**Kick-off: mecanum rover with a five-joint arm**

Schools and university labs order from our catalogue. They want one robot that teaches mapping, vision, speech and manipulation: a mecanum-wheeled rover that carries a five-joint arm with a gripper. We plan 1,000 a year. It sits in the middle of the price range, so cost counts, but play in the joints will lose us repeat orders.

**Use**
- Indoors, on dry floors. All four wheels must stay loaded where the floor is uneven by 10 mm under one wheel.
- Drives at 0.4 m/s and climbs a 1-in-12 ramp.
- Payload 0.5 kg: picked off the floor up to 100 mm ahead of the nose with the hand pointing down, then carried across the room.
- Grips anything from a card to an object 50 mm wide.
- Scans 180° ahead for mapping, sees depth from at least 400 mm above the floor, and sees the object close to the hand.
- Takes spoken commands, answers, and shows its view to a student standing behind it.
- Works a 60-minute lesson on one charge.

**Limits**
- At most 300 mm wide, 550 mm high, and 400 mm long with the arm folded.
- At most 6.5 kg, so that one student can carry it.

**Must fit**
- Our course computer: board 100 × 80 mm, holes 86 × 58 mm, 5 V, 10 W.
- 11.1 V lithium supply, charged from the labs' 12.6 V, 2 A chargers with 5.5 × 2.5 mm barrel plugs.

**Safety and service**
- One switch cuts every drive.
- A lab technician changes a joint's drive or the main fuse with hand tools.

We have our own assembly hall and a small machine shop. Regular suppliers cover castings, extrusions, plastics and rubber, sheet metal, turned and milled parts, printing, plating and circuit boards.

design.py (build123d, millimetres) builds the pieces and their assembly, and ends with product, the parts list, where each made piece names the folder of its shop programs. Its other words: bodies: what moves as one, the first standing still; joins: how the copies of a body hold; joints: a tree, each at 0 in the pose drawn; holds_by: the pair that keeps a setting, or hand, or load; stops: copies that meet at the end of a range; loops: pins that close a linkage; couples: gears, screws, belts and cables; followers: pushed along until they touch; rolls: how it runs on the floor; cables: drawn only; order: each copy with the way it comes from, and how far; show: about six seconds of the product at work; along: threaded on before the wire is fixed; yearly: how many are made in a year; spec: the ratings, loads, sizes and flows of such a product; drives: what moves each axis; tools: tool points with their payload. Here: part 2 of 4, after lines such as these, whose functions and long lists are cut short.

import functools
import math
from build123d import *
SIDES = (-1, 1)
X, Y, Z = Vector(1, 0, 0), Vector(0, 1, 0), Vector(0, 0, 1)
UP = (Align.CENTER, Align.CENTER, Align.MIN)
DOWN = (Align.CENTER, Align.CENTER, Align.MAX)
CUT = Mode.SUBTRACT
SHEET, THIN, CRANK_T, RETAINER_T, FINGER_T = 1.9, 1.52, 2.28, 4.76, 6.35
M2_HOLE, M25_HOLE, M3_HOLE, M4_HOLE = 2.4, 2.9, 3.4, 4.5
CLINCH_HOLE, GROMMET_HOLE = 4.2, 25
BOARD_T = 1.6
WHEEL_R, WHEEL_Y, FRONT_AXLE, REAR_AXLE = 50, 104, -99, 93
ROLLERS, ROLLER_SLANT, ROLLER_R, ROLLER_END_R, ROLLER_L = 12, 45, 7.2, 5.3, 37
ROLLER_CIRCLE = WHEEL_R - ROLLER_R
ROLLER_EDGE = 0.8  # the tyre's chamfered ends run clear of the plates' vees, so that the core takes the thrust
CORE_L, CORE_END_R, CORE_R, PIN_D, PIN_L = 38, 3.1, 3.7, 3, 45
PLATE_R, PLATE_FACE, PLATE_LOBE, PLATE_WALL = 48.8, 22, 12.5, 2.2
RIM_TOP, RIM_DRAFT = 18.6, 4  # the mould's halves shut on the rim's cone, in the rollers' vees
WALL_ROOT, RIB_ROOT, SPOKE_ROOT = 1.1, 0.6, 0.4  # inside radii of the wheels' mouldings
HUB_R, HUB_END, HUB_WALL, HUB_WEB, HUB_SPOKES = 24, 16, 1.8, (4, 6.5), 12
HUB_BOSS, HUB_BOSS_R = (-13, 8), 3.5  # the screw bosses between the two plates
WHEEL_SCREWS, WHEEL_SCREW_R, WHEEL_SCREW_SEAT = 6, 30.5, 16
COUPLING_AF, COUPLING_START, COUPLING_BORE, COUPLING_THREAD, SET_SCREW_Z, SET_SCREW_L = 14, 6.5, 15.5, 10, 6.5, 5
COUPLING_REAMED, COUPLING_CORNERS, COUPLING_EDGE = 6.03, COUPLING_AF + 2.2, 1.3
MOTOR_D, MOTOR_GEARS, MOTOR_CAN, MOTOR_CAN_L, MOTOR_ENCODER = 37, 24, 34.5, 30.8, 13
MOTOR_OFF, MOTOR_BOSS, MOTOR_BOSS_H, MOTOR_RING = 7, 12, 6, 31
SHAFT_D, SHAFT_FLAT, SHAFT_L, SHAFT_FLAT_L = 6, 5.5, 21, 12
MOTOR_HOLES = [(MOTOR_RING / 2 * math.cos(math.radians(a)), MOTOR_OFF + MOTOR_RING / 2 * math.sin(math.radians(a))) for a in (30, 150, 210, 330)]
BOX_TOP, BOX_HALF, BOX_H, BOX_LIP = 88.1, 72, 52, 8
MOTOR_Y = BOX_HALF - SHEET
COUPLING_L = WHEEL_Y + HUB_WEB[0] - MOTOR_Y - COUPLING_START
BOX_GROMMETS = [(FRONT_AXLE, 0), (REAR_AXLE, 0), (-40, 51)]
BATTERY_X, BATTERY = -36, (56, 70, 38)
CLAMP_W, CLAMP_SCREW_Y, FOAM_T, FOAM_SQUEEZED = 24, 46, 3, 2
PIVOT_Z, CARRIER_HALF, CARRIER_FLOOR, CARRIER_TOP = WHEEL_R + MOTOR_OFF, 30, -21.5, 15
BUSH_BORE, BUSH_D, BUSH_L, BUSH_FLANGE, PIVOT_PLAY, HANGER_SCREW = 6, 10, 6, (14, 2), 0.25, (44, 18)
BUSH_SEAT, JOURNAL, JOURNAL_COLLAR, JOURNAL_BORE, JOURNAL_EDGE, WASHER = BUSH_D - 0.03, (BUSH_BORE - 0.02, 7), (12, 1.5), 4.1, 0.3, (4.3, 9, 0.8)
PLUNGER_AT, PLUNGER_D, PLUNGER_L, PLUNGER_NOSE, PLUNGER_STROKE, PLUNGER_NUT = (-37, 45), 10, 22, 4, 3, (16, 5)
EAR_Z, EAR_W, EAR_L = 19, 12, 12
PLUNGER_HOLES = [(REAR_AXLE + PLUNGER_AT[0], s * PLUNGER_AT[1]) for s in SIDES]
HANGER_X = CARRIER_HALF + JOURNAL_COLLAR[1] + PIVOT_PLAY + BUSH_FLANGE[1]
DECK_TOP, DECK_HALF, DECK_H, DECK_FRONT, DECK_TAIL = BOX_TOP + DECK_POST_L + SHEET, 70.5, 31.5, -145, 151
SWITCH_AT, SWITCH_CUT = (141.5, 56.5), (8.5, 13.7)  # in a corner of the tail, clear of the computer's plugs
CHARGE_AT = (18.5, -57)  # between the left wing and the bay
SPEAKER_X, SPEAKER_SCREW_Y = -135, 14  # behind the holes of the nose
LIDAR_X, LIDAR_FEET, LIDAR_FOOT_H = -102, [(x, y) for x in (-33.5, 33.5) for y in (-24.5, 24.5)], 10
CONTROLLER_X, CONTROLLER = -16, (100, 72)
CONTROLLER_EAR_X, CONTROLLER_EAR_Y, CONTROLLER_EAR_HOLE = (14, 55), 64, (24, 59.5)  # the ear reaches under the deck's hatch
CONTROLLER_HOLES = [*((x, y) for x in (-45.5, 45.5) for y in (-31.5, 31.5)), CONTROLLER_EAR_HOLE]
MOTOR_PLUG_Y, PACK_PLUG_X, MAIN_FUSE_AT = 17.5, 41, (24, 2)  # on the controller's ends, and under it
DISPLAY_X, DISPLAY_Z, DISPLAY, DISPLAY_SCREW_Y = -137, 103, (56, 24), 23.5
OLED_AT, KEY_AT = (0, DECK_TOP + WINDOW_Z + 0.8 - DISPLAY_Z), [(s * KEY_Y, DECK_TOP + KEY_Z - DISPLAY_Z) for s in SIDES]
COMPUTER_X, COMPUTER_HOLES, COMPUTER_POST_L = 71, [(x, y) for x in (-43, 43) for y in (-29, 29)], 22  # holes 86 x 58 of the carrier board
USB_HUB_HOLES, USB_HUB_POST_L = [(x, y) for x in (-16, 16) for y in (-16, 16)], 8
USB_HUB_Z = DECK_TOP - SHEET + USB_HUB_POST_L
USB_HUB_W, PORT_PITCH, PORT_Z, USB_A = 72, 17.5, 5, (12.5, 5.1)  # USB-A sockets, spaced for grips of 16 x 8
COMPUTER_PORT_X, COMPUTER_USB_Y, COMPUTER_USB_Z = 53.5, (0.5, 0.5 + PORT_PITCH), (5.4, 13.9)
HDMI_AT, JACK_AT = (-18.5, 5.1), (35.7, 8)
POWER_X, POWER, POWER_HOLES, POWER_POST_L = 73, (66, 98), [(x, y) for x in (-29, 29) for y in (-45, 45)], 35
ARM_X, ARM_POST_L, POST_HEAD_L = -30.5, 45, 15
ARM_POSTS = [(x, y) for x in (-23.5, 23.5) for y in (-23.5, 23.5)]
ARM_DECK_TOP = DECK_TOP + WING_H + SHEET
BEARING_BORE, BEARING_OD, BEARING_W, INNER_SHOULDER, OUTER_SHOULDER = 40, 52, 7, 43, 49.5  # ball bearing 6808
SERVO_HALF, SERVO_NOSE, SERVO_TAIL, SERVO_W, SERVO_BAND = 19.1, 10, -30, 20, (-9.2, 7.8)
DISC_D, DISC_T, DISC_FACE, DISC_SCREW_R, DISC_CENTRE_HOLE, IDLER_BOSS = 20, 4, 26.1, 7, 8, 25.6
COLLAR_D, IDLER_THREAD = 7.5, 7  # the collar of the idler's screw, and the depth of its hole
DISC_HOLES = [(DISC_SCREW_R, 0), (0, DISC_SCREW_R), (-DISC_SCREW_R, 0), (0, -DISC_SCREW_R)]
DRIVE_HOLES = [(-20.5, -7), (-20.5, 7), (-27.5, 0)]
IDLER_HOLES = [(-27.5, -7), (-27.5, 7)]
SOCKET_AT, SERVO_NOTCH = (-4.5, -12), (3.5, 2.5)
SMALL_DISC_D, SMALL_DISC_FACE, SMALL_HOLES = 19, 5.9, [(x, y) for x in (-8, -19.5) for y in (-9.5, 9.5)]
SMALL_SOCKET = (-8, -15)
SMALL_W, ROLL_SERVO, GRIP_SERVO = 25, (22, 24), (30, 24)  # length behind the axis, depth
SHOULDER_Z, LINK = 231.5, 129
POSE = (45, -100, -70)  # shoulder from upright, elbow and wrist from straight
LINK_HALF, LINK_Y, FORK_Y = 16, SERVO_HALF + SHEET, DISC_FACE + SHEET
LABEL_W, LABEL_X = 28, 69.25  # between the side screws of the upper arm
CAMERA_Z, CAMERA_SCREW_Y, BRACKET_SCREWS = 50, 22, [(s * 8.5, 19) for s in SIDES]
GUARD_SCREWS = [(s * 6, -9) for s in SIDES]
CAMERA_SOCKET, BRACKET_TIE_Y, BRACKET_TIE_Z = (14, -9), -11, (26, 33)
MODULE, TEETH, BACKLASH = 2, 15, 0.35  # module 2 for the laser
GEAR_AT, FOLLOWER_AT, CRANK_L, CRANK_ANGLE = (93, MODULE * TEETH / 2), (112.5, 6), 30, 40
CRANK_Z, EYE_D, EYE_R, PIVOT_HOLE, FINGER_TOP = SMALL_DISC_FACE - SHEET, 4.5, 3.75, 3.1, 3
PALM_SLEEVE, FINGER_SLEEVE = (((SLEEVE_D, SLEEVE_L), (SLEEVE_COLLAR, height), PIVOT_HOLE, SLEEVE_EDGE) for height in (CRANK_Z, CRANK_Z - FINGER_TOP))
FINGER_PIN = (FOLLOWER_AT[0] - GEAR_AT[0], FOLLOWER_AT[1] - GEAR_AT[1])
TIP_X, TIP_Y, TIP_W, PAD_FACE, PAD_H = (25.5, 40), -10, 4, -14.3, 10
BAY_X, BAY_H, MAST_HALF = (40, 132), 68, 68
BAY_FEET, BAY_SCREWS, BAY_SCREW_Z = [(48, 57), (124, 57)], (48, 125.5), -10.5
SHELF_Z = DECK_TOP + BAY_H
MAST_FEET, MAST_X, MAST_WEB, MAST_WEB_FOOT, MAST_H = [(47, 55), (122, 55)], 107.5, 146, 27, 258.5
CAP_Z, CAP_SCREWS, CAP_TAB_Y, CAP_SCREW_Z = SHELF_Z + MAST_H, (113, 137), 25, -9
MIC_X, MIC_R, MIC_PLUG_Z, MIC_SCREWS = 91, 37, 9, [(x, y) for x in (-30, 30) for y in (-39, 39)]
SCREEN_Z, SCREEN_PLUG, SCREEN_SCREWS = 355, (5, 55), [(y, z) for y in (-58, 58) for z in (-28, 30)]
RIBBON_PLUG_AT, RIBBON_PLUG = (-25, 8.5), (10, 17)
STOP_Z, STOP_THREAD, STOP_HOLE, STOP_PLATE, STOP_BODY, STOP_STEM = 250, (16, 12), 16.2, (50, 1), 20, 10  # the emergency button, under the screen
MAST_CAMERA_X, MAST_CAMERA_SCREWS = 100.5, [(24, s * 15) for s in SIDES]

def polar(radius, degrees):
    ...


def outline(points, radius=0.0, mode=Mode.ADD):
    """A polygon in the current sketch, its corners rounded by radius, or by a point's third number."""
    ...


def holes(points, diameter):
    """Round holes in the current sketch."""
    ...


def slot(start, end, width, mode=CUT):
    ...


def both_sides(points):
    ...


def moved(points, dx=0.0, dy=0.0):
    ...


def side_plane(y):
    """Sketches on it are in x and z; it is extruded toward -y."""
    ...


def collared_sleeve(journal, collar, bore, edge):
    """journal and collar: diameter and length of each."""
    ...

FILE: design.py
def crank_sketch(teeth_at):
    """A crank along x with involute teeth at the given angles."""
    pitch = MODULE * TEETH / 2
    base, root, tip = pitch * math.cos(math.radians(20)), pitch - 1.25 * MODULE, pitch + 0.9 * MODULE

    def flank(r, s):
        involute = lambda radius: math.tan(a := math.acos(base / radius)) - a
        return polar(r, s * math.degrees((math.pi * MODULE - BACKLASH) / (4 * pitch) + involute(pitch) - involute(max(r, base))))

    edges = [Edge.make_line(flank(r, -1), flank(r, 1)) for r in (root - 1, tip)]
    for s in SIDES:
        edges += [Edge.make_line(flank(root - 1, s), flank(base, s)), Edge.make_three_point_arc(flank(base, s), flank(pitch + 0.3, s), flank(tip, s))]
    tooth = Face(Wire(edges))
    Circle(root)
    slot((0, 0), (CRANK_L, 0), 2 * EYE_R + 1, Mode.ADD)
    for angle in teeth_at:
        add((tooth if tooth.normal_at().Z > 0 else -tooth).rotate(Axis.Z, angle))
    holes([(CRANK_L, 0)], EYE_D)


def make_drive_crank():
    with BuildPart() as crank:
        with BuildSketch():
            crank_sketch([-72 - k * 360 / TEETH for k in range(6)])
            holes([(0, 0)], 7)
            holes([(s * DISC_SCREW_R, 0) for s in SIDES], M2_HOLE)
        extrude(amount=CRANK_T)
    return crank.part


def make_idler_crank():
    with BuildPart() as crank:
        with BuildSketch():
            crank_sketch([72 + (k + 0.5) * 360 / TEETH for k in range(5)])
            holes([(0, 0)], EYE_D)
        extrude(amount=CRANK_T)
    return crank.part


def make_follower():
    with BuildPart() as link:
        with BuildSketch():
            slot((0, 0), (CRANK_L, 0), 5, Mode.ADD)
            with Locations((0, 0), (CRANK_L, 0)):
                Circle(EYE_R)
            holes([(0, 0), (CRANK_L, 0)], EYE_D)
        extrude(amount=CRANK_T)
    return link.part


def make_finger():
    x, y = FINGER_PIN
    with BuildPart() as finger:
        with BuildSketch():
            slot((0, 0), FINGER_PIN, 8.5, Mode.ADD)
            outline([(x, y + 4), (x, y - 4), (TIP_X[0], y - 4), (TIP_X[0], TIP_Y - TIP_W / 2), (TIP_X[1], TIP_Y - TIP_W / 2, 1), (TIP_X[1], TIP_Y + TIP_W / 2, 1),
                     (TIP_X[0], TIP_Y + TIP_W / 2), (TIP_X[0], y + 3)])
            holes([(0, 0), FINGER_PIN], PIVOT_HOLE)
        extrude(amount=FINGER_T / 2, both=True)
    return finger.part


def make_finger_pad():
    start, end = TIP_X[0], TIP_X[1] + 3
    with BuildPart() as pad:
        with BuildSketch():
            with BuildLine():
                Polyline((start, TIP_Y + 4), (start, PAD_FACE), (end, PAD_FACE), (end, PAD_FACE + 3.5))
                ThreePointArc((end, PAD_FACE + 3.5), (start + 10, TIP_Y + 5.3), (start, TIP_Y + 4))
            make_face()
        extrude(amount=PAD_H / 2, both=True)
        with BuildSketch(Plane.YZ.offset(start)):
            with Locations((TIP_Y, 0)):
                Rectangle(TIP_W, FINGER_T)
        extrude(amount=TIP_X[1] - start, mode=CUT)
        with Locations(*[((start + end) / 2, PAD_FACE, z) for z in (-3, -1, 1, 3)]):  # grip ribs
            Box(end - start, 1, 0.8, mode=CUT)
        with Locations(*[(start + x, TIP_Y, PAD_H / 2) for x in (4, 9.5)]):  # two dimples on top
            Cylinder(1.2, 0.5, align=DOWN, mode=CUT)
    return pad.part


def make_palm_sleeve():
    return collared_sleeve(*PALM_SLEEVE)


def make_finger_sleeve():
    return collared_sleeve(*FINGER_SLEEVE)


# ---- Wheels, about their axle, +z outward. hand is 1 (front left, rear right) or -1

def roller_place(hand, k=0):
    return Rot(0, 0, k * 360 / ROLLERS) * Pos(ROLLER_CIRCLE, 0, 0) * Rot(-hand * ROLLER_SLANT, 0, 0)


def wheel_screw_points():
    return [polar(WHEEL_SCREW_R, k * 360 / WHEEL_SCREWS) for k in range(WHEEL_SCREWS)]


@functools.cache
def plate_form(hand):
    """The outside of a side plate, still solid: a low dome with a conical mouth for the hub and a scoop in each lobe."""
    rim = (PLATE_R - (RIM_TOP - PLATE_LOBE) * math.tan(math.radians(RIM_DRAFT)), RIM_TOP)
    with BuildPart() as form:
        with BuildSketch(Plane.XZ):
            with BuildLine():
                Polyline((34, PLATE_FACE), (HUB_R + 2.7, PLATE_FACE), (HUB_R + 0.1, HUB_END), (HUB_R + 0.05, PLATE_LOBE), (PLATE_R, PLATE_LOBE), rim)
                ThreePointArc(rim, (41.5, 21.1), (34, PLATE_FACE))
            make_face()
        revolve(axis=Axis.Z)
        with PolarLocations(0, ROLLERS, hand * 2):
            with Locations(Pos(PLATE_R + 0.3, 0, 22.3) * Rot(0, 90, 0)):
                Sphere(7.3, mode=CUT)
    return form.part


@functools.cache
def plate_shell(hand):
    """A side plate, hollowed, with a vee for each roller's end and an open pocket for each pin."""
    lean, seat = math.radians(ROLLER_SLANT), CORE_L / 2 + 0.3
    with BuildPart() as plate:
        add(plate_form(hand))
        with BuildSketch(Plane.XZ):
            outline([(HUB_R + 2.1, PLATE_LOBE), (HUB_R + 2.2, HUB_END), (HUB_R + 3.9, PLATE_FACE - PLATE_WALL, WALL_ROOT), (35, PLATE_FACE - PLATE_WALL), (41.5, 18.7, WALL_ROOT), (42, PLATE_LOBE)])
        revolve(axis=Axis.Z, mode=CUT)
        with BuildPart(mode=Mode.PRIVATE) as room:
            with BuildSketch(Plane.YZ.offset(36)):
                turned = lambda along, across: (hand * (along * math.sin(lean) - across * math.cos(lean)), along * math.cos(lean) + across * math.sin(lean))
                outline([turned(seat, ROLLER_END_R - 0.6), turned(seat - 1.2, ROLLER_END_R + 0.6), turned(7, ROLLER_R + 0.7), turned(7, -ROLLER_R), turned(seat, -ROLLER_R)])
            extrude(amount=14)
            with Locations(roller_place(hand) * Pos(0, 0, seat - 2)):
                Cylinder(PIN_D / 2 + 0.05, PIN_L / 2 - seat + 2.1, align=UP)
            with BuildSketch(Plane.YZ.offset(ROLLER_CIRCLE)):
                end, drop = turned(PIN_L / 2 + 0.1, 0), turned(PIN_L / 2 + 0.1, -PIN_D / 2 - 0.05)
                outline([turned(seat - 2, 0), end, drop, (drop[0] + hand * 0.1, PLATE_LOBE - 1), (turned(seat - 2, 0)[0], PLATE_LOBE - 1)])
            extrude(amount=PIN_D / 2 + 0.05, both=True)
        with PolarLocations(0, ROLLERS):
            add(room.part, mode=CUT)
    return plate.part


def outer_plate(hand):
    floor = PLATE_FACE - PLATE_WALL
    with BuildPart() as boss:  # with a round root
        with BuildSketch(Plane.XZ):
            outline([(0, HUB_BOSS[1]), (2.9, HUB_BOSS[1]), (3.1, floor, WALL_ROOT), (4.2, floor), (4.2, floor + 0.5), (0, floor + 0.5)])
        revolve(axis=Axis.Z)
    with BuildPart() as plate:
        add(plate_shell(hand))
        with Locations(*wheel_screw_points()):
            add(boss.part)
            with Locations((0, 0, HUB_BOSS[1])):
                Cone(1.2, 1.1, floor - HUB_BOSS[1], align=UP, mode=CUT)  # pilot of a 2.9 tapping screw
    return plate.part


def screw_wells():
    with BuildPart() as wells:
        with Locations(*[(x, y, WHEEL_SCREW_SEAT) for x, y in wheel_screw_points()]):
            Cone(2.85, 3, 7, align=UP)
    return wells.part


def inner_plate(hand):
    with BuildPart() as plate:
        add(plate_shell(hand))
        with BuildSketch(Plane.XY.offset(-HUB_BOSS[0])):  # webs tie the bosses to the hub's seat
            with PolarLocations(WHEEL_SCREW_R - 2.5, WHEEL_SCREWS):
                Rectangle(5, 8)
        extrude(amount=PLATE_FACE - 1 + HUB_BOSS[0], taper=-1)
        with Locations(*[(x, y, -HUB_BOSS[0]) for x, y in wheel_screw_points()]):
            Cone(4.2, 4.4, PLATE_FACE - 1 + HUB_BOSS[0], align=UP)
            Cylinder(1.6, 10, align=UP, mode=CUT)
        add(screw_wells(), mode=CUT)
        with BuildSketch(Plane.XZ):
            outline([(0, HUB_END), (HUB_R + 0.1, HUB_END), (HUB_R + 2.7, PLATE_FACE), (0, PLATE_FACE)])
        revolve(axis=Axis.Z, mode=CUT)
    return plate.part


def make_outer_plate_left():
    return outer_plate(1)


def make_outer_plate_right():
    return outer_plate(-1)


def make_inner_plate_left():
    return inner_plate(1)


def make_inner_plate_right():
    return inner_plate(-1)


def make_hub():
    part, web = HUB_WEB
    with BuildPart() as hub:
        with BuildSketch(Plane.XZ):
            outline([(HUB_R, part), (HUB_R - 0.16, HUB_END), (HUB_R - HUB_WALL, HUB_END), (6.5, HUB_END - 1.5), (6.4, HUB_END), (4.3, HUB_END), (4.1, web), (M4_HOLE / 2, web), (M4_HOLE / 2, part),
                     (HUB_R - HUB_WALL - 0.4, part, WALL_ROOT), (HUB_R - HUB_WALL - 0.14, -HUB_END), (HUB_R - 0.26, -HUB_END)])
        revolve(axis=Axis.Z)
        with BuildSketch(Plane.XY.offset(HUB_END)):  # the gaps between the spokes
            with PolarLocations(0, HUB_SPOKES):
                outline([(7, -0.9, 0.6), (21.7, -4.7, 1.5), (21.7, 4.7, 1.5), (7, 0.9, 0.6)])
        extrude(amount=web - HUB_END, taper=1, mode=CUT)
        fillet(hub.edges(Select.LAST).group_by(Axis.Z)[0], SPOKE_ROOT)
        with BuildSketch(Plane.XY.offset(part)):  # socket for the coupling
            RegularPolygon(COUPLING_AF / 2 + 2.4, 6, major_radius=False)
        extrude(amount=-16, taper=0.6)
        fillet(hub.edges(Select.LAST).group_by(Axis.Z)[-1], WALL_ROOT)
        with BuildSketch(Plane.XY.offset(part)):
            RegularPolygon(COUPLING_AF / 2 + 0.06, 6, major_radius=False)
        extrude(amount=-16, taper=-0.5, mode=CUT)
        for end in HUB_BOSS:  # screw bosses on ribs
            with BuildSketch(Plane.XY.offset(part)):
                with PolarLocations(WHEEL_SCREW_R, WHEEL_SCREWS):
                    Circle(HUB_BOSS_R)
            extrude(amount=end - part, taper=0.6)
            with BuildSketch(Plane.XY.offset(part)):
                with PolarLocations((HUB_R + WHEEL_SCREW_R) / 2 - 1.5, WHEEL_SCREWS):
                    Rectangle(5.5, 2)
            extrude(amount=max(end, 1 - PLATE_LOBE) - part, taper=0.6)
        ribs = hub.edges().filter_by(lambda e: HUB_R - 0.5 < math.hypot(e.center().X, e.center().Y) < WHEEL_SCREW_R - 2 and e.geom_type not in (GeomType.LINE, GeomType.CIRCLE))
        fillet(ribs, RIB_ROOT)
        with Locations(*[(x, y, part) for x, y in wheel_screw_points()]):
            Cone(1.55, 1.6, HUB_BOSS[1] - part, align=UP, mode=CUT)
            Cone(1.72, 1.55, part - HUB_BOSS[0], align=DOWN, mode=CUT)
    return hub.part


def barrel(end_r, middle_r, length, mode=Mode.ADD, edge=0.0):
    with BuildSketch(Plane.XZ) as half:
        with BuildLine():
            Polyline((end_r, -length / 2), (0, -length / 2), (0, length / 2), (end_r, length / 2))
            ThreePointArc((end_r, length / 2), (middle_r, 0), (end_r, -length / 2))
        make_face()
        if edge:
            chamfer(vertices().group_by(Axis.X)[-1], edge)
    revolve(half.sketch, Axis.Z, mode=mode)


def make_roller_core():
    with BuildPart() as core:
        barrel(CORE_END_R, CORE_R, CORE_L)
        with BuildSketch(Plane.XZ):  # a land that runs on the pin, and draft toward both ends
            land = PIN_D / 2 + 0.1
            outline([(0, -CORE_L / 2), (land + 0.13, -CORE_L / 2), (land, -5), (land, 5), (land + 0.13, CORE_L / 2), (0, CORE_L / 2)])
        revolve(axis=Axis.Z, mode=CUT)
    return core.part


def make_roller_tyre():
    with BuildPart() as tyre:
        barrel(ROLLER_END_R, ROLLER_R, ROLLER_L, edge=ROLLER_EDGE)
        barrel(CORE_END_R, CORE_R, CORE_L, CUT)
    return tyre.part


def make_coupling():
    with BuildPart() as coupling:
        Cylinder(COUPLING_CORNERS / 2, COUPLING_L, align=UP)
        chamfer(coupling.edges().filter_by(GeomType.CIRCLE), COUPLING_EDGE)
        with BuildSketch():
            RegularPolygon(COUPLING_AF / 2, 6, major_radius=False)
        extrude(amount=COUPLING_L, mode=Mode.INTERSECT)
        with BuildSketch(Plane.XZ):  # reamed for the motor's 6 mm shaft, tapped M4 for the wheel
            outline([(0, 0), (3.3, 0), (COUPLING_REAMED / 2, 0.3), (COUPLING_REAMED / 2, COUPLING_BORE), (2.9, COUPLING_BORE), (2.9, COUPLING_BORE + 0.6), (1.65, COUPLING_BORE + 1.35),
                     (1.65, COUPLING_L - COUPLING_THREAD), (2, COUPLING_L - COUPLING_THREAD), (2, COUPLING_L), (0, COUPLING_L)])
        revolve(axis=Axis.Z, mode=CUT)
        with BuildSketch(Plane.XZ):
            with Locations((0, SET_SCREW_Z)):
                Circle(2)
        extrude(amount=-COUPLING_AF, mode=CUT)
    return coupling.part


# ---- Circuit boards, bare

def make_controller_board():
    x, y, (front, back) = CONTROLLER[0] / 2, CONTROLLER[1] / 2, CONTROLLER_EAR_X
    with BuildPart() as board:
        with BuildSketch():
            outline([(-x, -y), (x, -y), (x, y, 2), (back, y, 2), (back, CONTROLLER_EAR_Y), (front, CONTROLLER_EAR_Y), (front, y), (-x, y)], 3)
            holes(CONTROLLER_HOLES, 3.2)
            holes([MAIN_FUSE_AT], 2.4)  # the fuse holder's peg
        extrude(amount=BOARD_T)
    return board.part


def power_board_outline():
    """A U round the computer's heat sink."""
    x, y = POWER[0] / 2, POWER[1] / 2
    return [(-x, -y), (x, -y), (x, y), (-x, y), (-x, 32), (9, 32), (9, -32), (-x, -32)]


def make_power_board():
    with BuildPart() as board:
        with BuildSketch():
            outline(power_board_outline(), 2)
            holes(POWER_HOLES, 3.2)
        extrude(amount=BOARD_T)
    return board.part


def make_display_board():
    with BuildPart() as board:
        with BuildSketch():
            RectangleRounded(*DISPLAY, 2)
            holes([(s * DISPLAY_SCREW_Y, 0) for s in SIDES], 2.7)
        extrude(amount=BOARD_T)
    return board.part


# ---- Bought units

def tapped(points, z, diameter, depth):
    """Blind threads in a face at z; a negative depth goes down."""
    with Locations(*[(x, y, z + depth / 2) for x, y in points]):
        Cylinder(diameter / 2, abs(depth), mode=CUT)


def make_gearmotor():
    end = -MOTOR_GEARS - MOTOR_CAN_L
    with BuildPart() as motor:
        with Locations((0, -MOTOR_OFF, 0)):
            Cylinder(MOTOR_D / 2, MOTOR_GEARS, align=DOWN)
            Cylinder(MOTOR_CAN / 2, -end, align=DOWN)
            fillet(motor.edges().group_by(Axis.Z)[0], 2)
            with PolarLocations(MOTOR_RING / 2, 6, 30):
                Cylinder(1.5, 6, mode=CUT)
        Cylinder(MOTOR_BOSS / 2, MOTOR_BOSS_H, align=UP)
        Cylinder(SHAFT_D / 2 + 0.03, 2 * MOTOR_BOSS_H, mode=CUT)
        with Locations((0, -MOTOR_OFF, end)):
            Cylinder(5, 2.5, align=DOWN)
        with Locations((0, -MOTOR_OFF, end - 2.5)):  # encoder: board, magnet and six-way socket
            Cylinder(MOTOR_CAN / 2 - 1, 1.6, align=DOWN)
            Cylinder(7, MOTOR_ENCODER - 2.5, align=DOWN)
            with Locations((0, -11, 0)):
                Box(15, 6, 7, align=DOWN)
    return motor.part


def make_gearmotor_shaft():
    with BuildPart() as shaft:
        with Locations((0, 0, 0.1 - MOTOR_BOSS_H)):
            Cylinder(SHAFT_D / 2, SHAFT_L + MOTOR_BOSS_H - 0.1, align=UP)
        chamfer(shaft.edges().group_by(Axis.Z)[-1], 0.5)
        with Locations((0, SHAFT_FLAT, SHAFT_L - SHAFT_FLAT_L)):
            Box(SHAFT_D, SHAFT_D, SHAFT_FLAT_L, align=UP, mode=CUT)
    return shaft.part


def servo_sketch(inset=0.0, mode=Mode.ADD):
    with Locations(((SERVO_NOSE + SERVO_TAIL) / 2, 0)):
        RectangleRounded(SERVO_NOSE - SERVO_TAIL - 2 * inset, SERVO_W - 2 * inset, 1, mode=mode)


def make_servo_case():
    with BuildPart() as case:
        with BuildSketch():
            servo_sketch()
        extrude(amount=SERVO_HALF, both=True)
        with BuildSketch(Plane.XY.offset(SERVO_BAND[0])):  # room of the aluminium middle case
            servo_sketch(-1)
            servo_sketch(1.2, CUT)
        extrude(amount=SERVO_BAND[1] - SERVO_BAND[0], mode=CUT)
        with Locations(((SERVO_NOSE + SERVO_TAIL) / 2, 0, SERVO_HALF - SERVO_NOTCH[1])):  # the case's screws, sunk in its corners
            with GridLocations(SERVO_NOSE - SERVO_TAIL - SERVO_NOTCH[0], SERVO_W - SERVO_NOTCH[0], 2, 2):
                Box(SERVO_NOTCH[0], SERVO_NOTCH[0], SERVO_NOTCH[1], align=UP, mode=CUT)
                Cylinder(1.3, 1, align=UP)
        Cylinder(6.5, 2 * (DISC_FACE - DISC_T - 0.2))
        Cylinder(3, IDLER_BOSS, align=DOWN)  # the idler's boss
        with Locations((SOCKET_AT[0], 0, SOCKET_AT[1])):
            Box(9, SERVO_W, 5, mode=CUT)
        tapped([(0, 0)], DISC_FACE, 6, -12)
        tapped([(0, 0)], -IDLER_BOSS, 3, IDLER_THREAD)
        tapped(DRIVE_HOLES, SERVO_HALF, 2, -5)
        tapped(IDLER_HOLES, -SERVO_HALF, 2, 5)
    return case.part


def make_servo_middle_case():
    with BuildPart() as middle:
        with BuildSketch(Plane.XY.offset(SERVO_BAND[0])):
            servo_sketch()
            servo_sketch(1.2, CUT)
        extrude(amount=SERVO_BAND[1] - SERVO_BAND[0])
    return middle.part


def make_servo_sockets():
    """The two three-way bus sockets, one to each side."""
    with BuildPart() as sockets:
        with Locations((SOCKET_AT[0], 0, SOCKET_AT[1])):
            Box(9, SERVO_W, 5)
            with Locations((0, SERVO_W / 2, 0), (0, -SERVO_W / 2, 0)):
                Box(7.6, 6, 3.6, mode=CUT)
            with GridLocations(2, 0, 3, 1):  # pins
                Box(0.6, SERVO_W - 1, 0.6)
    return sockets.part


def output_disc(face, thickness, diameter, shaft, centre_screw=True):
    """A 25-tooth spline of 5.9 with its disc and the sunk head of its centre screw."""
    with BuildPart() as output:
        with Locations((0, 0, face)):
            Cylinder(diameter / 2, thickness, align=DOWN)
            chamfer(output.edges().filter_by(GeomType.CIRCLE), 0.4)
            Cylinder(2.95, shaft, align=DOWN)
            Cylinder(3.4, 2.2, align=DOWN, mode=CUT)
        if centre_screw:
            with Locations((0, 0, face - 2.2)):
                Cone(2.8, 2, 2, align=UP)
        tapped(DISC_HOLES, face, 2, -thickness)
    return output.part


def make_servo_output():
    return output_disc(DISC_FACE, DISC_T, DISC_D, 11.9)


def make_base_servo_output():
    """Without its centre screw: the disc slides on the spline, and the bearing alone sets the turntable's height."""
    return output_disc(DISC_FACE, DISC_T, DISC_D, 11.9, False)


def make_servo_idler():
    """It runs on 3.4 of the boss, with 0.1 of end play under the collar of its screw."""
    with BuildPart() as idler:
        with Locations((0, 0, -DISC_FACE)):
            Cylinder(DISC_D / 2, DISC_T, align=UP)
            chamfer(idler.edges().filter_by(GeomType.CIRCLE), 0.4)
            Cylinder(COLLAR_D / 2 + 0.15, DISC_FACE - IDLER_BOSS + 0.1, align=UP, mode=CUT)
        Hole(3.05)
        tapped(DISC_HOLES, -DISC_FACE, 2, DISC_T)
    return idler.part


def small_servo(length, depth, heel, sockets):
    with BuildPart() as case:
        with BuildSketch(Plane.XZ):
            outline([(SERVO_NOSE, 0), (-length, 0), (-length, heel - depth), (heel - length, -depth), (SERVO_NOSE, -depth, 1)])
        extrude(amount=SMALL_W / 2, both=True)
        Cylinder(6.2, 2.2, align=UP)
        tapped([(0, 0)], 3, 6, -9)
        tapped(SMALL_HOLES, 0, 2, -5)
        with Locations(*[(SMALL_SOCKET[0], s * SMALL_W / 2, SMALL_SOCKET[1]) for s in sockets]):  # bus sockets
            Box(8, 6, 4, mode=CUT)
    return case.part


def make_roll_servo_case():
    with BuildPart() as case:
        add(small_servo(*ROLL_SERVO, 10, SIDES))
        with BuildSketch(Plane.YZ.offset(-ROLL_SERVO[0])):
            with Locations(*GUARD_SCREWS):
                Circle(1)
        extrude(amount=5, mode=CUT)
    return case.part


def make_grip_servo_case():
    with BuildPart() as case:
        add(small_servo(*GRIP_SERVO, 1, SIDES[1:]))
        with Locations((-GRIP_SERVO[0], 0, 0)):  # the step behind its gear cover
            Box(16, SMALL_W, 14, mode=CUT)
        with BuildSketch(Plane.XY.offset(2 - GRIP_SERVO[1])):  # seam of the bottom cover
            with Locations(((SERVO_NOSE - GRIP_SERVO[0]) / 2, 0)):
                Rectangle(SERVO_NOSE + GRIP_SERVO[0], SMALL_W)
                Rectangle(SERVO_NOSE + GRIP_SERVO[0] - 1, SMALL_W - 1, mode=CUT)
        extrude(amount=0.6, mode=CUT)
    return case.part


def make_small_servo_output():
    return output_disc(SMALL_DISC_FACE, 3.5, SMALL_DISC_D, 11.8)


def bearing_ring(bore, outside):
    with BuildPart() as ring:
        Cylinder(outside / 2, BEARING_W, align=UP)
        Hole(bore / 2)
        chamfer(ring.edges().filter_by(GeomType.CIRCLE), 0.3)
    return ring.part


def make_bearing_outer_ring():
    with BuildPart() as ring:
        add(bearing_ring(BEARING_OD - 3.8, BEARING_OD))
        with Locations((0, 0, 0.4)):  # seals, with the balls between them
            Cylinder(BEARING_OD / 2 - 1, BEARING_W - 0.8, align=UP)
        Hole(BEARING_BORE / 2 + 1.95)
    return ring.part


def make_bearing_inner_ring():
    return bearing_ring(BEARING_BORE, BEARING_BORE + 3.8)


def make_battery():
    with BuildPart() as pack:
        Box(*BATTERY, align=UP)
        fillet(pack.edges().filter_by(Axis.Y), 8)
        fillet(pack.faces().filter_by(Axis.Y).edges(), 2)
    return pack.part


def make_battery_foam():  # at its free thickness
    with BuildPart() as foam:
        Box(CLAMP_W, BATTERY[1] - 10, FOAM_T, align=DOWN)
    return foam.part


def make_lidar_base():
    with BuildPart() as base:
        with BuildSketch(Plane.XY.offset(LIDAR_FOOT_H - 1)):
            Circle(31)
            outline([(0, -28), (37, -24), (37, 24), (0, 28)], 4)
            outline([(-31.5, -16), (0, -25), (0, 25), (-31.5, 16)], 3)
        extrude(amount=19.5)
        with BuildSketch(Plane.YZ.offset(-31.5)):  # brow over the front
            outline([(-16, 28), (16, 28), (13, 31.5), (-13, 31.5)])
        extrude(amount=1.2)
        with BuildSketch(Plane.YZ.offset(-31.5)):  # a window and two grooves in the front
            with Locations((3, 25.5)):
                Rectangle(3, 3)
            with Locations((-7.5, 22), (12, 22)):
                Rectangle(1.5, 10)
        extrude(amount=1, mode=CUT)
        with BuildSketch(Plane(Vector(*polar(31, 130)), x_dir=(*polar(1, 220), 0), z_dir=(*polar(1, 130), 0))):  # the cover's latch in its recess
            right = [(2.5, 16), (2.5, 22), (4.5, 25), (8, 25), (8, 27)]
            outline(right + [(-u, z) for u, z in right[::-1]])
            with Locations((0, 23.5)):
                Rectangle(1.5, 7, mode=CUT)
        extrude(amount=-2, mode=CUT)
        with BuildSketch(Plane.XY.offset(LIDAR_FOOT_H - 2)):
            for foot in LIDAR_FEET:
                slot((0, 0), foot, 8, Mode.ADD)
        extrude(amount=2)
        with Locations(*LIDAR_FEET):
            Cylinder(4, LIDAR_FOOT_H, align=UP)
        tapped(LIDAR_FEET, 0, M3_HOLE, LIDAR_FOOT_H)
        tapped(LIDAR_FEET, LIDAR_FOOT_H, 6.5, 20)
        tapped([(0, 0)], 29, 20.1, -8)
    return base.part


def make_lidar_head():
    with BuildPart() as head:
        with Locations((0, 0, 29.5)):
            Cylinder(30, 19, align=UP)
        chamfer(head.edges().group_by(Axis.Z)[-1], 1)
        with Locations((0, 0, 21.1)):
            Cylinder(10, 9, align=UP)
        with Locations(*[Rot(0, 0, a) * Pos(30, 0, 39) for a in (212, 240)]):  # windows of the laser and its receiver
            Box(5, 8, 15, mode=CUT)
    return head.part


def make_computer_board():
    with BuildPart() as board:
        with BuildSketch():
            with Locations((3, 0)):
                RectangleRounded(100, 80, 3)
            holes(COMPUTER_HOLES, 2.8)
        extrude(amount=BOARD_T)
        with Locations((-11, 0, BOARD_T)):  # the module in its socket
            Box(40, 44, 6, align=UP)
        with Locations(*[(-31, s * 32.5, BOARD_T) for s in SIDES]):
            Cylinder(2.2, 6, align=UP)
        with Locations((-11, 0, BOARD_T + 6)):
            Box(45, 70, 1.4, align=UP)
    return board.part

def make_computer_ports():
    """Two stacks of two USB-A sockets, an HDMI socket (type A) and a socket for a 5.5 x 2.5 barrel plug."""
    behind_face = (Align.MAX, Align.CENTER, Align.MIN)
    with BuildPart() as ports:
        with Locations((COMPUTER_PORT_X, (HDMI_AT[0] + JACK_AT[0]) / 2, BOARD_T)):
            Box(4, JACK_AT[0] - HDMI_AT[0], 0.5, align=behind_face)
        for y, size in (*((y, (17, 14.5, 15.8)) for y in COMPUTER_USB_Y), (HDMI_AT[0], (11, 15, 6.5)), (JACK_AT[0], (14, 8.6, 11))):
            with Locations((COMPUTER_PORT_X, y, BOARD_T)):
                Box(*size, align=behind_face)
        with BuildSketch(Plane.YZ.offset(COMPUTER_PORT_X)):
            with Locations(*[(y, z) for y in COMPUTER_USB_Y for z in COMPUTER_USB_Z]):
                Rectangle(*USB_A)
            right = [(5.3, -2.3), (7, -0.8), (7, 2.3)]
            outline(moved(right + [(-y, z) for y, z in right[::-1]], *HDMI_AT))
            with Locations(JACK_AT):
                Circle(3.15)
                Circle(1.2, mode=CUT)
        extrude(amount=-9, mode=CUT)
    return ports.part


def make_computer_sink():
    with BuildPart() as sink:
        with BuildSketch(Plane.XZ):
            with Locations((-11, BOARD_T + 7.4)):
                Rectangle(40, 4, align=(Align.CENTER, Align.MIN))
            for k in range(-4, 5):
                foot, top = -11 + 3.4 * k, -11 + 4.8 * k
                outline([(foot - 0.7, 12), (foot + 0.7, 12), (top + 0.6, 28), (top - 0.6, 28)])
        extrude(amount=29, both=True)
    return sink.part


def make_computer_fan():
    with BuildPart() as fan:
        with BuildSketch(Plane.XY.offset(28)):
            with Locations((-11, 0)):
                RectangleRounded(40, 40, 3)
                Circle(19, mode=CUT)
                Circle(10)
                with PolarLocations(14.5, 7):
                    Rectangle(11, 3, rotation=20)
        extrude(amount=10.5)
    return fan.part


def make_usb_hub_board():
    with BuildPart() as board:
        with BuildSketch():
            RectangleRounded(USB_HUB_W, USB_HUB_W, 3)
            holes(USB_HUB_HOLES, 2.8)
        extrude(amount=BOARD_T)
    return board.part


def make_usb_hub_sockets():
    with BuildPart() as sockets:
        with BuildSketch(Plane.XY.offset(BOARD_T)):
            for size, mode in ((USB_HUB_W, Mode.ADD), (USB_HUB_W - 26, CUT)):
                Rectangle(size, size, mode=mode)
            with GridLocations(USB_HUB_W, USB_HUB_W, 2, 2):
                Rectangle(20, 20, mode=CUT)
        extrude(amount=6.5)
        with Locations((0, 0, PORT_Z)):
            with PolarLocations(USB_HUB_W / 2, 4):
                with GridLocations(0, PORT_PITCH, 1, 3):
                    Box(8, *USB_A, mode=CUT)
    return sockets.part


def make_speaker():
    with BuildPart() as speaker:
        with BuildSketch(Plane.XY.offset(-2.5)):
            RectangleRounded(30, 70, 3)
        extrude(amount=-13)
        with Locations(*both_sides([(0, SPEAKER_SCREW_Y)])):
            Cylinder(3.5, 3, align=DOWN)
        tapped(both_sides([(0, SPEAKER_SCREW_Y)]), 0, 3, -6)
        with BuildSketch(Plane.XY.offset(-15.5)):
            SlotOverall(40, 22, rotation=90)
        extrude(amount=1.5, mode=CUT)
    return speaker.part


def make_microphone_array():
    with BuildPart() as case:
        with BuildSketch():
            Circle(MIC_R)
            RectangleRounded(60, 2 * MIC_R + 0.4, 5)
        extrude(amount=21)
        with Locations(*MIC_SCREWS):
            Box(10, 11, 15, align=UP)
            Cylinder(3.5, 22.5, align=UP)
        with Locations((-MIC_R, 0, 19), (MIC_R, 0, MIC_PLUG_Z)):
            Box(6, 9, 3.5, mode=CUT)
        tapped([polar(30, 60 * k + 30) for k in range(6)], 21, 2.5, -2)  # six microphones
        tapped(MIC_SCREWS, 0, 3, 6)
    return case.part


def make_aerial():
    with BuildPart() as aerial:
        Box(20, 9, 0.4, align=UP)
    return aerial.part


def make_screen():
    """Its back is on z = 2, its picture faces +z; y is up."""
    with BuildPart() as screen:
        with BuildSketch(Plane.XY.offset(2)):
            RectangleRounded(184, 106, 1.5)
        extrude(amount=11)
        with Locations(*SCREEN_SCREWS):
            Cylinder(3, 2, align=UP)
        tapped(SCREEN_SCREWS, 0, 2.5, 6)
        with Locations((0, 0, 13)):
            Box(155, 87, 0.8, mode=CUT)
        corners = [(x, y) for x in (-85, 85) for y in (-47, 47)]
        tapped(corners, 2, 5.5, 1.5)
        tapped(corners + [(x, -48) for x in (-25, 25, 32)], 2, 2.2, 2.5)
        with Locations((77, -28, 2), (42, -48, 2)):
            Box(7, 9, 6, mode=CUT)
        with Locations(*[(s * SCREEN_PLUG[1], -53, SCREEN_PLUG[0]) for s in SIDES]):  # HDMI and USB
            Box(11, 10, 3.5, mode=CUT)
        with BuildSketch(Plane.XY.offset(2)):
            screen_ribbon_sketch()
            with Locations(RIBBON_PLUG_AT):  # the gap round the ribbon's plug
                Rectangle(RIBBON_PLUG[0] + 2, RIBBON_PLUG[1] + 2)
        extrude(amount=1.5, mode=CUT)
    return screen.part


def screen_ribbon_sketch():
    outline([(-85, -22), (-30, -22), (-30, 21), (-85, 21)])
    with Locations(RIBBON_PLUG_AT):
        Rectangle(*RIBBON_PLUG)


def make_screen_ribbon():
    with BuildPart() as ribbon:
        with BuildSketch(Plane.XY.offset(2.3)):
            screen_ribbon_sketch()
        extrude(amount=1.2)
        with Locations(*[(RIBBON_PLUG_AT[0] + x, RIBBON_PLUG_AT[1] + s * 4, 2.3) for x in (-1, 4.5) for s in SIDES]):  # the spring tongues of the plug's shell
            Box(3, 2, 1.2, mode=CUT)
    return ribbon.part


MAST_LENS_Z, MAST_LENSES = 35.5, (37, -10.5, -37.5)


def make_mast_camera():
    with BuildPart() as camera:
        with BuildSketch(Plane.YZ):
            with Locations((0, MAST_LENS_Z)):
                SlotOverall(165, 30)
        extrude(amount=40)
        fillet(camera.faces().sort_by(Axis.X)[-1].edges(), 1.5)
        with BuildSketch(Plane.YZ):
            with Locations((0, MAST_LENS_Z)):
                SlotOverall(161, 26)
        extrude(amount=0.6, mode=CUT)
        with BuildSketch(Plane.YZ):
            with Locations(*[(y, MAST_LENS_Z) for y in MAST_LENSES]):
                Circle(7.5)
            with Locations((21.5, MAST_LENS_Z - 5), (21.5, MAST_LENS_Z + 5)):
                Circle(1.8)
            with Locations((-62, MAST_LENS_Z), (62, MAST_LENS_Z)):
                Circle(1)
        extrude(amount=3, mode=CUT)
        with Locations((14, 0, 13)):  # neck and its hinge, which is drawn fixed and level
            Box(14, 26, 8, align=UP)
            with Locations(Pos(-4, 0, 2.5) * Rot(90, 0, 0)):
                Cylinder(3.5, 37)
        with BuildSketch(Plane.YZ.offset(3)):  # foot
            with Locations((0, 7.25)):
                RectangleRounded(60, 14.5, 6)
        extrude(amount=58)
        with BuildSketch(Plane.XZ):
            outline([(16, 15), (62, 15), (62, 4), (60, 12, 6)])
        extrude(amount=31, both=True, mode=CUT)
        for s in SIDES:
            with BuildSketch(side_plane(s * 30)):
                outline([(8, 4), (48, 4), (8, 10.5)])
            extrude(amount=s * 4, mode=CUT)
        tapped(MAST_CAMERA_SCREWS, 0, 3, 6)
    return camera.part


def make_mast_lens():
    with BuildPart() as lens:
        Cylinder(7.5, 2, align=UP)
        with Locations((0, 0, 2)):
            Cone(2, 4, 1.2, align=DOWN, mode=CUT)
    return lens.part


def make_wrist_camera():
    """Its back is on x = 0; it looks along +x."""
    with BuildPart() as camera:
        with BuildSketch(Plane.YZ):
            Rectangle(76, 30)
            chamfer(vertices(), 8)
            fillet(vertices(), 3)
        extrude(amount=17)
        chamfer(camera.faces().sort_by(Axis.X)[-1].edges(), 2)
        with BuildSketch(Plane.YZ.offset(17)):
            SlotOverall(60, 19)
        extrude(amount=-1, mode=CUT)
        with BuildSketch(Plane.YZ.offset(17)):
            SlotOverall(53, 13)
        extrude(amount=-4, mode=CUT)
        with BuildSketch(Plane.XY.offset(15)):  # vents
            with Locations((8, 0)):
                with GridLocations(0, 4.8, 1, 10):
                    SlotOverall(10, 2)
        extrude(amount=-2, mode=CUT)
        with BuildSketch(Plane.YZ):
            with Locations((-CAMERA_SCREW_Y, 0), (CAMERA_SCREW_Y, 0)):
                Circle(1.5)
        extrude(amount=6, mode=CUT)
        with Locations((0, *CAMERA_SOCKET)):  # USB socket
            Box(8, 9, 4, mode=CUT)
    return camera.part


def make_wrist_optics():
    with BuildPart() as optics:
        with BuildSketch(Plane.YZ.offset(13)):
            SlotOverall(53, 13)
        extrude(amount=1)
        with BuildSketch(Plane.YZ.offset(14)):
            with Locations((-21, 0), (10, 0), (20.5, 0)):
                Circle(4.4)
            with Locations((0.5, 0), (-11, 0)):
                Rectangle(6.5, 7)
            with Locations((-5.2, -2.5), (-5.2, 2.5)):
                Circle(1.6)
        extrude(amount=1.6)
        with BuildSketch(Plane.YZ.offset(15.6)):
            with Locations(*[(y, 0) for y in (-21, -11, 0.5, 10, 20.5)]):
                Circle(1.8)
        extrude(amount=-0.8, mode=CUT)
    return optics.part


def make_oled():
    with BuildPart() as oled:
        Box(38, 14, 4, align=UP)
    return oled.part


def make_key():
    with BuildPart() as key:
        Box(6, 6, 3.5, align=UP)
        tapped([(0, 0)], 3.5, 3.6, -1.5)
    return key.part


def make_key_cap():
    with BuildPart() as cap:
        with Locations((0, 0, 4.2)):
            Cylinder(3, 3.6, align=UP)
        fillet(cap.edges().group_by(Axis.Z)[-1], 1)
        with Locations((0, 0, 2)):
            Cylinder(1.75, 2.2, align=UP)
    return cap.part


SWITCH_RIM, SWITCH_DEPTH, SWITCH_TILT, SWITCH_TAB_PITCH = 1.5, 10.5, 11, 5


def make_main_switch():
    with BuildPart() as housing:
        Box(15, 10.5, SWITCH_RIM, align=UP)
        fillet(housing.edges().filter_by(Axis.Z), 1)
        chamfer(housing.faces().sort_by(Axis.Z)[-1].edges(), 0.5)
        Box(13.2, 8.2, SWITCH_DEPTH, align=DOWN)
        with BuildSketch(Plane.XZ):  # snap wedges
            Polygon((6.55, -0.8), (7.3, -2.4), (6.55, -SWITCH_DEPTH * 0.65), align=None)
            mirror(about=Plane.YZ)
        extrude(amount=1.87, both=True)
        with Locations((0, 0, -4)):
            Box(11.2, 6.8, 15, align=UP, mode=CUT)
        with Locations(Pos(0, 0, SWITCH_RIM / 2) * Rot(90, 0, 0)):
            Cylinder(0.65, 7.7, mode=CUT)
        with Locations((0, 0, -SWITCH_DEPTH), (SWITCH_TAB_PITCH, 0, -SWITCH_DEPTH)):  # push-on tabs
            Box(0.8, 2.8, 6, align=DOWN)
            with Locations(Pos(0, 0, -3.6) * Rot(0, 90, 0)):
                Cylinder(0.4, 2, mode=CUT)
    return housing.part


def make_main_switch_rocker():
    r, top, tilt = 5.45, SWITCH_RIM / 2 + 0.3, SWITCH_TILT
    rise = r * math.tan(math.radians(tilt))
    with BuildPart() as level:
        with BuildSketch(Plane.XZ):
            Circle(r)
            Polygon((0, top), (r, top + rise), (r, -2), (-r, -2), (-r, top + rise), align=None, mode=Mode.INTERSECT)
        extrude(amount=3.25, both=True)
        with Locations(Rot(90, 0, 0)):
            Cylinder(0.6, 7.6)
        with BuildSketch(Plane(Location((0.55 * r, 0, top + 0.55 * rise), (0, -tilt, 0)))):
            Rectangle(0.4 * r, 0.6)
        extrude(amount=-0.2, mode=CUT)
        with BuildSketch(Plane(Location((-0.55 * r, 0, top + 0.55 * rise), (0, tilt, 0)))):
            Circle(0.2 * r)
            Circle(0.2 * r - 0.5, mode=CUT)
        extrude(amount=-0.2, mode=CUT)
    with BuildPart() as rocker:
        with Locations(Location((0, 0, SWITCH_RIM / 2), (0, -tilt, 0))):
            add(level.part)
    return rocker.part


def make_charge_socket():  # for a 5.5 x 2.5 barrel plug
    with BuildPart() as body:
        Cylinder(6, 14, align=DOWN)
        Box(12, 11, 28, mode=Mode.INTERSECT)
        Cylinder(6.9, 2, align=UP)
        chamfer(body.edges().group_by(Axis.Z)[-1], 0.5)
        tapped([(0, 0)], 2, 6.3, -10)
    return body.part


def make_charge_socket_contacts():
    with BuildPart() as contacts:
        with Locations((0, 0, -8)):
            Cylinder(2.45 / 2, 9, align=UP)
        fillet(contacts.edges().group_by(Axis.Z)[-1], 0.3 * 2.45)
        with Locations(*[(0, y, -14) for y in (-4, 0, 4)]):  # solder tags
            Box(2.2, 0.4, 4.5, align=DOWN)
            with Locations(Pos(0, 0, -0.65 * 4.5) * Rot(90, 0, 0)):
                Cylinder(0.28 * 2.2, 2, mode=CUT)
    return contacts.part


def make_charge_socket_nut():
    with BuildPart() as nut:
        with BuildSketch(Plane.XY.offset(-2)):
            RegularPolygon(7, 6, major_radius=False, rotation=30)
            Circle(6.02, mode=CUT)
        extrude(amount=-4.3)
    return nut.part


def make_stop_button():
    """The emergency button's housing; its flange bears on z = 0."""
    with BuildPart() as body:
        Cylinder(STOP_THREAD[0] / 2, STOP_THREAD[1], align=DOWN)
        Cylinder(7.3, STOP_BODY, align=DOWN)
        Cylinder(11, 2, align=UP)
        Cylinder(7, STOP_STEM + 5, align=UP)  # its end is pressed into the head
        with Locations((0, -3, -STOP_BODY), (0, 3, -STOP_BODY)):  # push-on tabs
            Box(2.8, 0.5, 6, align=DOWN)
    return body.part


def make_stop_button_head():
    with BuildPart() as head:
        with Locations((0, 0, STOP_STEM)):
            Cylinder(20, 12, align=UP)
        fillet(head.edges().group_by(Axis.Z)[-1], 4)
        with Locations((0, 0, STOP_STEM)):
            Cylinder(6.99, 5, align=UP, mode=CUT)
    return head.part


def make_arm_label():
    with BuildPart() as label:
        with BuildSketch():
            RectangleRounded(LABEL_W, LABEL_W, 2)
        extrude(amount=0.2)
    return label.part


def make_grommet(hole, bore, flange, lip, panel=2):
    with BuildPart() as grommet:
        with Locations((0, 0, lip / 2), (0, 0, -panel - lip / 2)):
            Cylinder(flange / 2, lip)
        fillet(grommet.edges(), 0.4 * lip)
        Cylinder(hole / 2, panel, align=DOWN)
        Hole(bore / 2)
        fillet(grommet.edges().filter_by(GeomType.CIRCLE).filter_by(lambda e: abs(e.radius - bore / 2) < 0.01), 0.2 * lip)
    return grommet.part


def make_plunger():
    with BuildPart() as body:
        Cylinder(PLUNGER_D / 2, PLUNGER_L, align=DOWN)
        chamfer(body.edges().filter_by(GeomType.CIRCLE), 1)
        Cylinder(PLUNGER_NOSE / 2 + 0.05, 1.5, align=DOWN, mode=CUT)
        with Locations((0, 0, -1.5)):  # room for the spring
            Cylinder(PLUNGER_NOSE / 2 + 0.8, 0.7 * PLUNGER_L, align=DOWN, mode=CUT)
        with BuildSketch(Plane.XY.offset(-PLUNGER_L)):
            RegularPolygon(1.5, 6, major_radius=False)
        extrude(amount=3, mode=CUT)
    return body.part


def make_plunger_pin():
    with BuildPart() as pin:
        with Locations((0, 0, -1.5)):
            Cylinder(PLUNGER_NOSE / 2, PLUNGER_STROKE + 1.5, align=UP)
            fillet(pin.edges().sort_by(Axis.Z)[-1], 0.42 * PLUNGER_NOSE)
            Cylinder(PLUNGER_NOSE / 2 + 0.7, 2, align=DOWN)  # its collar stops under the body's lip
    return pin.part


# ---- Standard parts

def screw(d, length, head):
    """head: its outline from the rim that bears up to the top."""
    with BuildPart() as part:
        with BuildSketch(Plane.XZ):
            outline([(0, -length), (0.38 * d, -length), (d / 2, 0.12 * d - length), (d / 2, 0), *head, (0, head[-1][1])])
        revolve(axis=Axis.Z)
    return part.part


def with_socket(blank, across, depth):
    with BuildPart() as part:
        add(blank)
        with BuildSketch(Plane.XY.offset(blank.bounding_box().max.Z)):
            RegularPolygon(across / 2, 6, major_radius=False)
        extrude(amount=-depth, mode=CUT)
    return part.part


def with_cross(blank, d):
    with BuildPart() as part:
        add(blank)
        with Locations((0, 0, blank.bounding_box().max.Z)):
            Box(d, d / 4, 0.8 * d, mode=CUT)
            Box(d / 4, d, 0.8 * d, mode=CUT)
    return part.part


@functools.cache
def make_button_screw(d, length):  # ISO 7380
    r, h, key = {2.5: (2.35, 1.4, 1.5), 3: (2.85, 1.65, 2), 4: (3.8, 2.2, 2.5)}[d]
    return with_socket(screw(d, length, [(r, 0), (r, 0.15 * h), (0.9 * r, 0.4 * h), (0.5 * r, h)]), key, 0.6 * h)


@functools.cache
def make_pan_screw(d, length):  # ISO 7045, and the tapping screw
    r, h = {2: (2, 1.6), 2.9: (2.75, 2.4), 3: (2.8, 2.4)}[d]
    return with_cross(screw(d, length, [(r, 0), (r, 0.45 * h), (0.6 * r, h)]), d)


@functools.cache
def make_collar_screw(d, length):  # DIN 967, M3
    return with_cross(screw(d, length, [(COLLAR_D / 2, 0), (COLLAR_D / 2, 0.7), (2.8, 0.7), (2.5, 1.6), (1.6, 2.35)]), d)


def make_cap_screw(d, length):  # ISO 4762
    r = {2: 1.9, 4: 3.5}[d]
    return with_socket(screw(d, length, [(r, 0), (r, 0.9 * d), (0.9 * r, d)]), 0.75 * d, d / 2)


def make_motor_screw():  # M3 x 5 with a captive spring washer; the gearbox takes 3 mm of screw at most
    return with_socket(screw(3, 4.5, [(3, 0), (3, 0.5), (2.85, 0.5), (2.85, 0.75), (2.55, 1.15), (1.4, 2.15)]), 2, 1)


def make_set_screw():  # ISO 4026 M4 x 5
    return with_socket(screw(4, SET_SCREW_L, [(1.6, 0)]), 2, 1.5)


def make_washer(bore, outside, thickness):  # ISO 7089
    with BuildPart() as washer:
        Cylinder(outside / 2, thickness, align=UP)
        Hole(bore / 2)
    return washer.part


def make_pivot_bush():  # flanged sintered bush 6 x 10 x 6
    with BuildPart() as bush:
        Cylinder(BUSH_FLANGE[0] / 2, BUSH_FLANGE[1], align=UP)
        Cylinder(BUSH_D / 2, BUSH_L - BUSH_FLANGE[1], align=DOWN)
        Hole(BUSH_BORE / 2 + 0.01)
        rims = bush.edges().filter_by(GeomType.CIRCLE).group_by(Axis.Z)
        chamfer(rims[0] + rims[-1], 0.3)
    return bush.part


def make_hexagon(d, across, height):
    with BuildPart() as nut:
        with BuildSketch():
            RegularPolygon(across / 2, 6, major_radius=False)
            Circle(d / 2, mode=CUT)
        extrude(amount=height)
    return nut.part


def make_lock_nut(d):  # ISO 10511
    across, body, height = {3: (5.5, 2.4, 4), 4: (7, 3.2, 5)}[d]
    with BuildPart() as nut:
        add(make_hexagon(d, across, body))
        Cylinder(0.46 * across, height, align=UP)
        Hole(d / 2)
    return nut.part


def make_clinch_nut(d):
    r, height, shank = {2.5: (3.15, 1.5, 2.1), 3: (3.15, 1.5, 2.1), 4: (3.95, 2, 2.7)}[d]
    with BuildPart() as nut:
        Cylinder(r, height, align=UP)
        Cylinder(shank, 0.9, align=DOWN)
        Hole(d / 2)
    return nut.part


def make_clinch_standoff():  # M2.5
    with BuildPart() as standoff:
        Cylinder(CLINCH_HOLE / 2, USB_HUB_POST_L, align=UP)
        Hole(2.5 / 2)
    return standoff.part


POST_ACROSS, POST_STUD = {2.5: 5, 3: 5.5, 4: 7}, 6


def post_thread(d, length):
    return min(10 if d == 4 else 8, length / 2)


def make_post(d, length):
    """A brass hexagon standoff, tapped at both ends."""
    across = POST_ACROSS[d]
    with BuildPart() as post:
        Cylinder(0.59 * across, length, align=UP)
        chamfer(post.edges().filter_by(GeomType.CIRCLE), 0.08 * across)
        with BuildSketch():
            RegularPolygon(across / 2, 6, major_radius=False, rotation=30)
        extrude(amount=length, mode=Mode.INTERSECT)
        tapped([(0, 0)], 0, d, post_thread(d, length))
        tapped([(0, 0)], length, d, -post_thread(d, length))
    return post.part


def make_post_head():
    """A black aluminium standoff, male-female."""
    with BuildPart() as post:
        add(make_post(3, POST_HEAD_L))
        Cylinder(3 / 2, POST_HEAD_L - post_thread(3, POST_HEAD_L), align=UP)
        Cylinder(3 / 2, POST_STUD, align=DOWN)
    return post.part


def make_pin(d, length):  # ISO 2338
    with BuildPart() as pin:
        Cylinder(d / 2, length, align=UP)
        chamfer(pin.edges().filter_by(GeomType.CIRCLE), d / 10)
    return pin.part


# ---- Where the copies go

def facing(point, way):
    """A place at the point, its z toward way: where a screw's head bears, or a nut stands."""
    return Plane(point, z_dir=way).location


def on_level(points, z, way=1, frame=Pos()):
    return [frame * facing((x, y, z), way * Z) for x, y in points]


def on_side(points, y, frame=Pos()):
    return [frame * facing((x, y, z), math.copysign(1, y) * Y) for x, z in points]


def on_end(points, x, way, frame=Pos()):
    return [frame * facing((x, y, z), way * X) for y, z in points]


def behind(screw_places, grip):
    """Where the nuts of these screws stand."""
    return [place * Pos(0, 0, -grip) * Rot(180, 0, 0) for place in screw_places]


def each(places, piece):
    return [place * piece for place in places]


def point(frame, *local):
    return [round(v, 3) for v in (frame * Pos(*local)).position]


def direction(frame, *local):
    return [round(v, 5) for v in ((frame * Pos(*local)).position - frame.position).normalized()]


# Wheels: front left, front right, rear left, rear right. Their top rollers form an X
CORNERS = [(a, s) for a in SIDES for s in SIDES]
WHEEL_NAMES, WHEEL_TURNS = ["front left", "front right", "rear left", "rear right"], (15, 15, 15, 15)
MOTORS = [Plane((FRONT_AXLE if a < 0 else REAR_AXLE, s * MOTOR_Y, WHEEL_R), x_dir=s * X, z_dir=s * Y).location for a, s in CORNERS]
SHAFTS = [motor * Rot(0, 0, turn) for motor, turn in zip(MOTORS, WHEEL_TURNS)]
COUPLINGS = [shaft * Pos(0, 0, COUPLING_START) for shaft in SHAFTS]
WHEELS = [shaft * Pos(0, 0, WHEEL_Y - MOTOR_Y) for shaft in SHAFTS]
HANDS = [a * s for a, s in CORNERS]
LEFT_WHEELS, RIGHT_WHEELS = ([wheel for wheel, h in zip(WHEELS, HANDS) if h == hand] for hand in (1, -1))
FLIP = Rot(180, 0, 0)
ROLLER_PLACES = [wheel * roller_place(hand, k) for wheel, hand in zip(WHEELS, HANDS) for k in range(ROLLERS)]
MOTOR_SCREW_PLACES = [p for motor in MOTORS for p in on_level([(x, -z) for x, z in MOTOR_HOLES], SHEET, frame=motor)]
SET_SCREW_PLACES = [coupling * facing((0, SHAFT_FLAT - SHAFT_D / 2 + SET_SCREW_L, SET_SCREW_Z), Y) for coupling in COUPLINGS]
PLATE_SCREW_PLACES = [p for wheel in WHEELS for p in on_level(wheel_screw_points(), -WHEEL_SCREW_SEAT, -1, wheel)]
HUB_SCREW_PLACES = [wheel * Pos(0, 0, HUB_WEB[1]) for wheel in WHEELS]

# Chassis
PIVOT = Pos(REAR_AXLE, 0, PIVOT_Z)
HANGERS = [PIVOT * Rot(0, 0, turn) * Pos(HANGER_X, 0, 0) for turn in (180, 0)]
PIVOT_BUSH_PLACES = [PIVOT * facing(a * HANGER_X * X, -a * X) for a in SIDES]
PIVOT_SLEEVE_PLACES = [PIVOT * facing(a * (CARRIER_HALF + JOURNAL_COLLAR[1]) * X, a * X) for a in SIDES]
PIVOT_WASHER_PLACES = behind(PIVOT_SLEEVE_PLACES, JOURNAL_COLLAR[1] + SHEET)
PIVOT_NUT_PLACES = [washer * Pos(0, 0, WASHER[2]) for washer in PIVOT_WASHER_PLACES]
BOX_UNDER, DECK_UNDER = BOX_TOP - SHEET, DECK_TOP - SHEET
PLUNGERS = on_level(PLUNGER_HOLES, PIVOT_Z + EAR_Z + PLUNGER_STROKE, -1)
PLUNGER_NUT_PLACES = on_level(PLUNGER_HOLES, BOX_TOP) + on_level(PLUNGER_HOLES, BOX_UNDER, -1)
CLAMP_SCREWS = both_sides([(BATTERY_X, CLAMP_SCREW_Y)])
CONTROLLER_POSTS, POWER_POSTS = moved(CONTROLLER_HOLES, CONTROLLER_X), moved(POWER_HOLES, POWER_X)
COMPUTER_POSTS, USB_HUB_POSTS, BEARING_POSTS = moved(COMPUTER_HOLES, COMPUTER_X), moved(USB_HUB_HOLES, COMPUTER_X), moved(ARM_POSTS, ARM_X)
COMPUTER, USB_HUB = Pos(COMPUTER_X, 0, DECK_TOP + COMPUTER_POST_L), Pos(COMPUTER_X, 0, USB_HUB_Z)
POWER_Z = DECK_TOP + POWER_POST_L
DISPLAY_PLACE = Plane((DISPLAY_X, 0, DISPLAY_Z), x_dir=-Y, z_dir=-X).location
KEY_PLACES = [DISPLAY_PLACE * Pos(*at, BOARD_T) for at in KEY_AT]
SWITCH, CHARGE, LIDAR = Pos(*SWITCH_AT, DECK_TOP) * Rot(0, 0, 90), Pos(*CHARGE_AT, DECK_TOP), Pos(LIDAR_X, 0, DECK_TOP)
AERIAL_PLACES = [Plane((MIC_X, s * (MIC_R + 0.2), SHELF_Z + MIC_PLUG_Z), x_dir=X, z_dir=s * Y).location for s in SIDES]
SCREEN = Plane((MAST_WEB, 0, SCREEN_Z), x_dir=Y, z_dir=X).location
STOP = Plane((MAST_WEB, 0, STOP_Z), x_dir=Y, z_dir=X).location
MAST_CAMERA = Pos(MAST_CAMERA_X, 0, CAP_Z)
GROMMET_PLACES = on_level(BOX_GROMMETS, BOX_TOP)
BAY_SCREW_POINTS = [(x, SHELF_Z + BAY_SCREW_Z) for x in BAY_SCREWS]
SHELF_SCREW_PLACES = [p for s in SIDES for p in on_side(BAY_SCREW_POINTS, s * MAST_HALF)]
CAP_SCREW_PLACES = ([p for s in SIDES for p in on_side([(x, CAP_Z + CAP_SCREW_Z) for x in CAP_SCREWS], s * MAST_HALF)]
                    + on_end([(s * CAP_TAB_Y, CAP_Z + CAP_SCREW_Z) for s in SIDES], MAST_WEB, 1))
DISPLAY_SCREW_PLACES = on_level([(s * DISPLAY_SCREW_Y, 0) for s in SIDES], BOARD_T, frame=DISPLAY_PLACE)

# Arm: x runs along each link; the wrist's z points to its camera
BASE = Pos(ARM_X, 0, ARM_DECK_TOP)
UPPER_ARM = Pos(ARM_X, 0, SHOULDER_Z) * Rot(0, POSE[0] - 90, 0)
FOREARM = UPPER_ARM * Pos(LINK, 0, 0) * Rot(0, POSE[1], 0)
WRIST = FOREARM * Pos(LINK, 0, 0) * Rot(0, POSE[2], 0) * FLIP
LINKS, ACROSS = [UPPER_ARM, FOREARM], Rot(-90, 0, 0)
COVERS = [link * Rot(turn, 0, 0) for link in LINKS for turn in (0, 180)]
LABELS = [p for s in SIDES for p in on_side([(LABEL_X, 0)], s * LINK_Y, UPPER_ARM)]
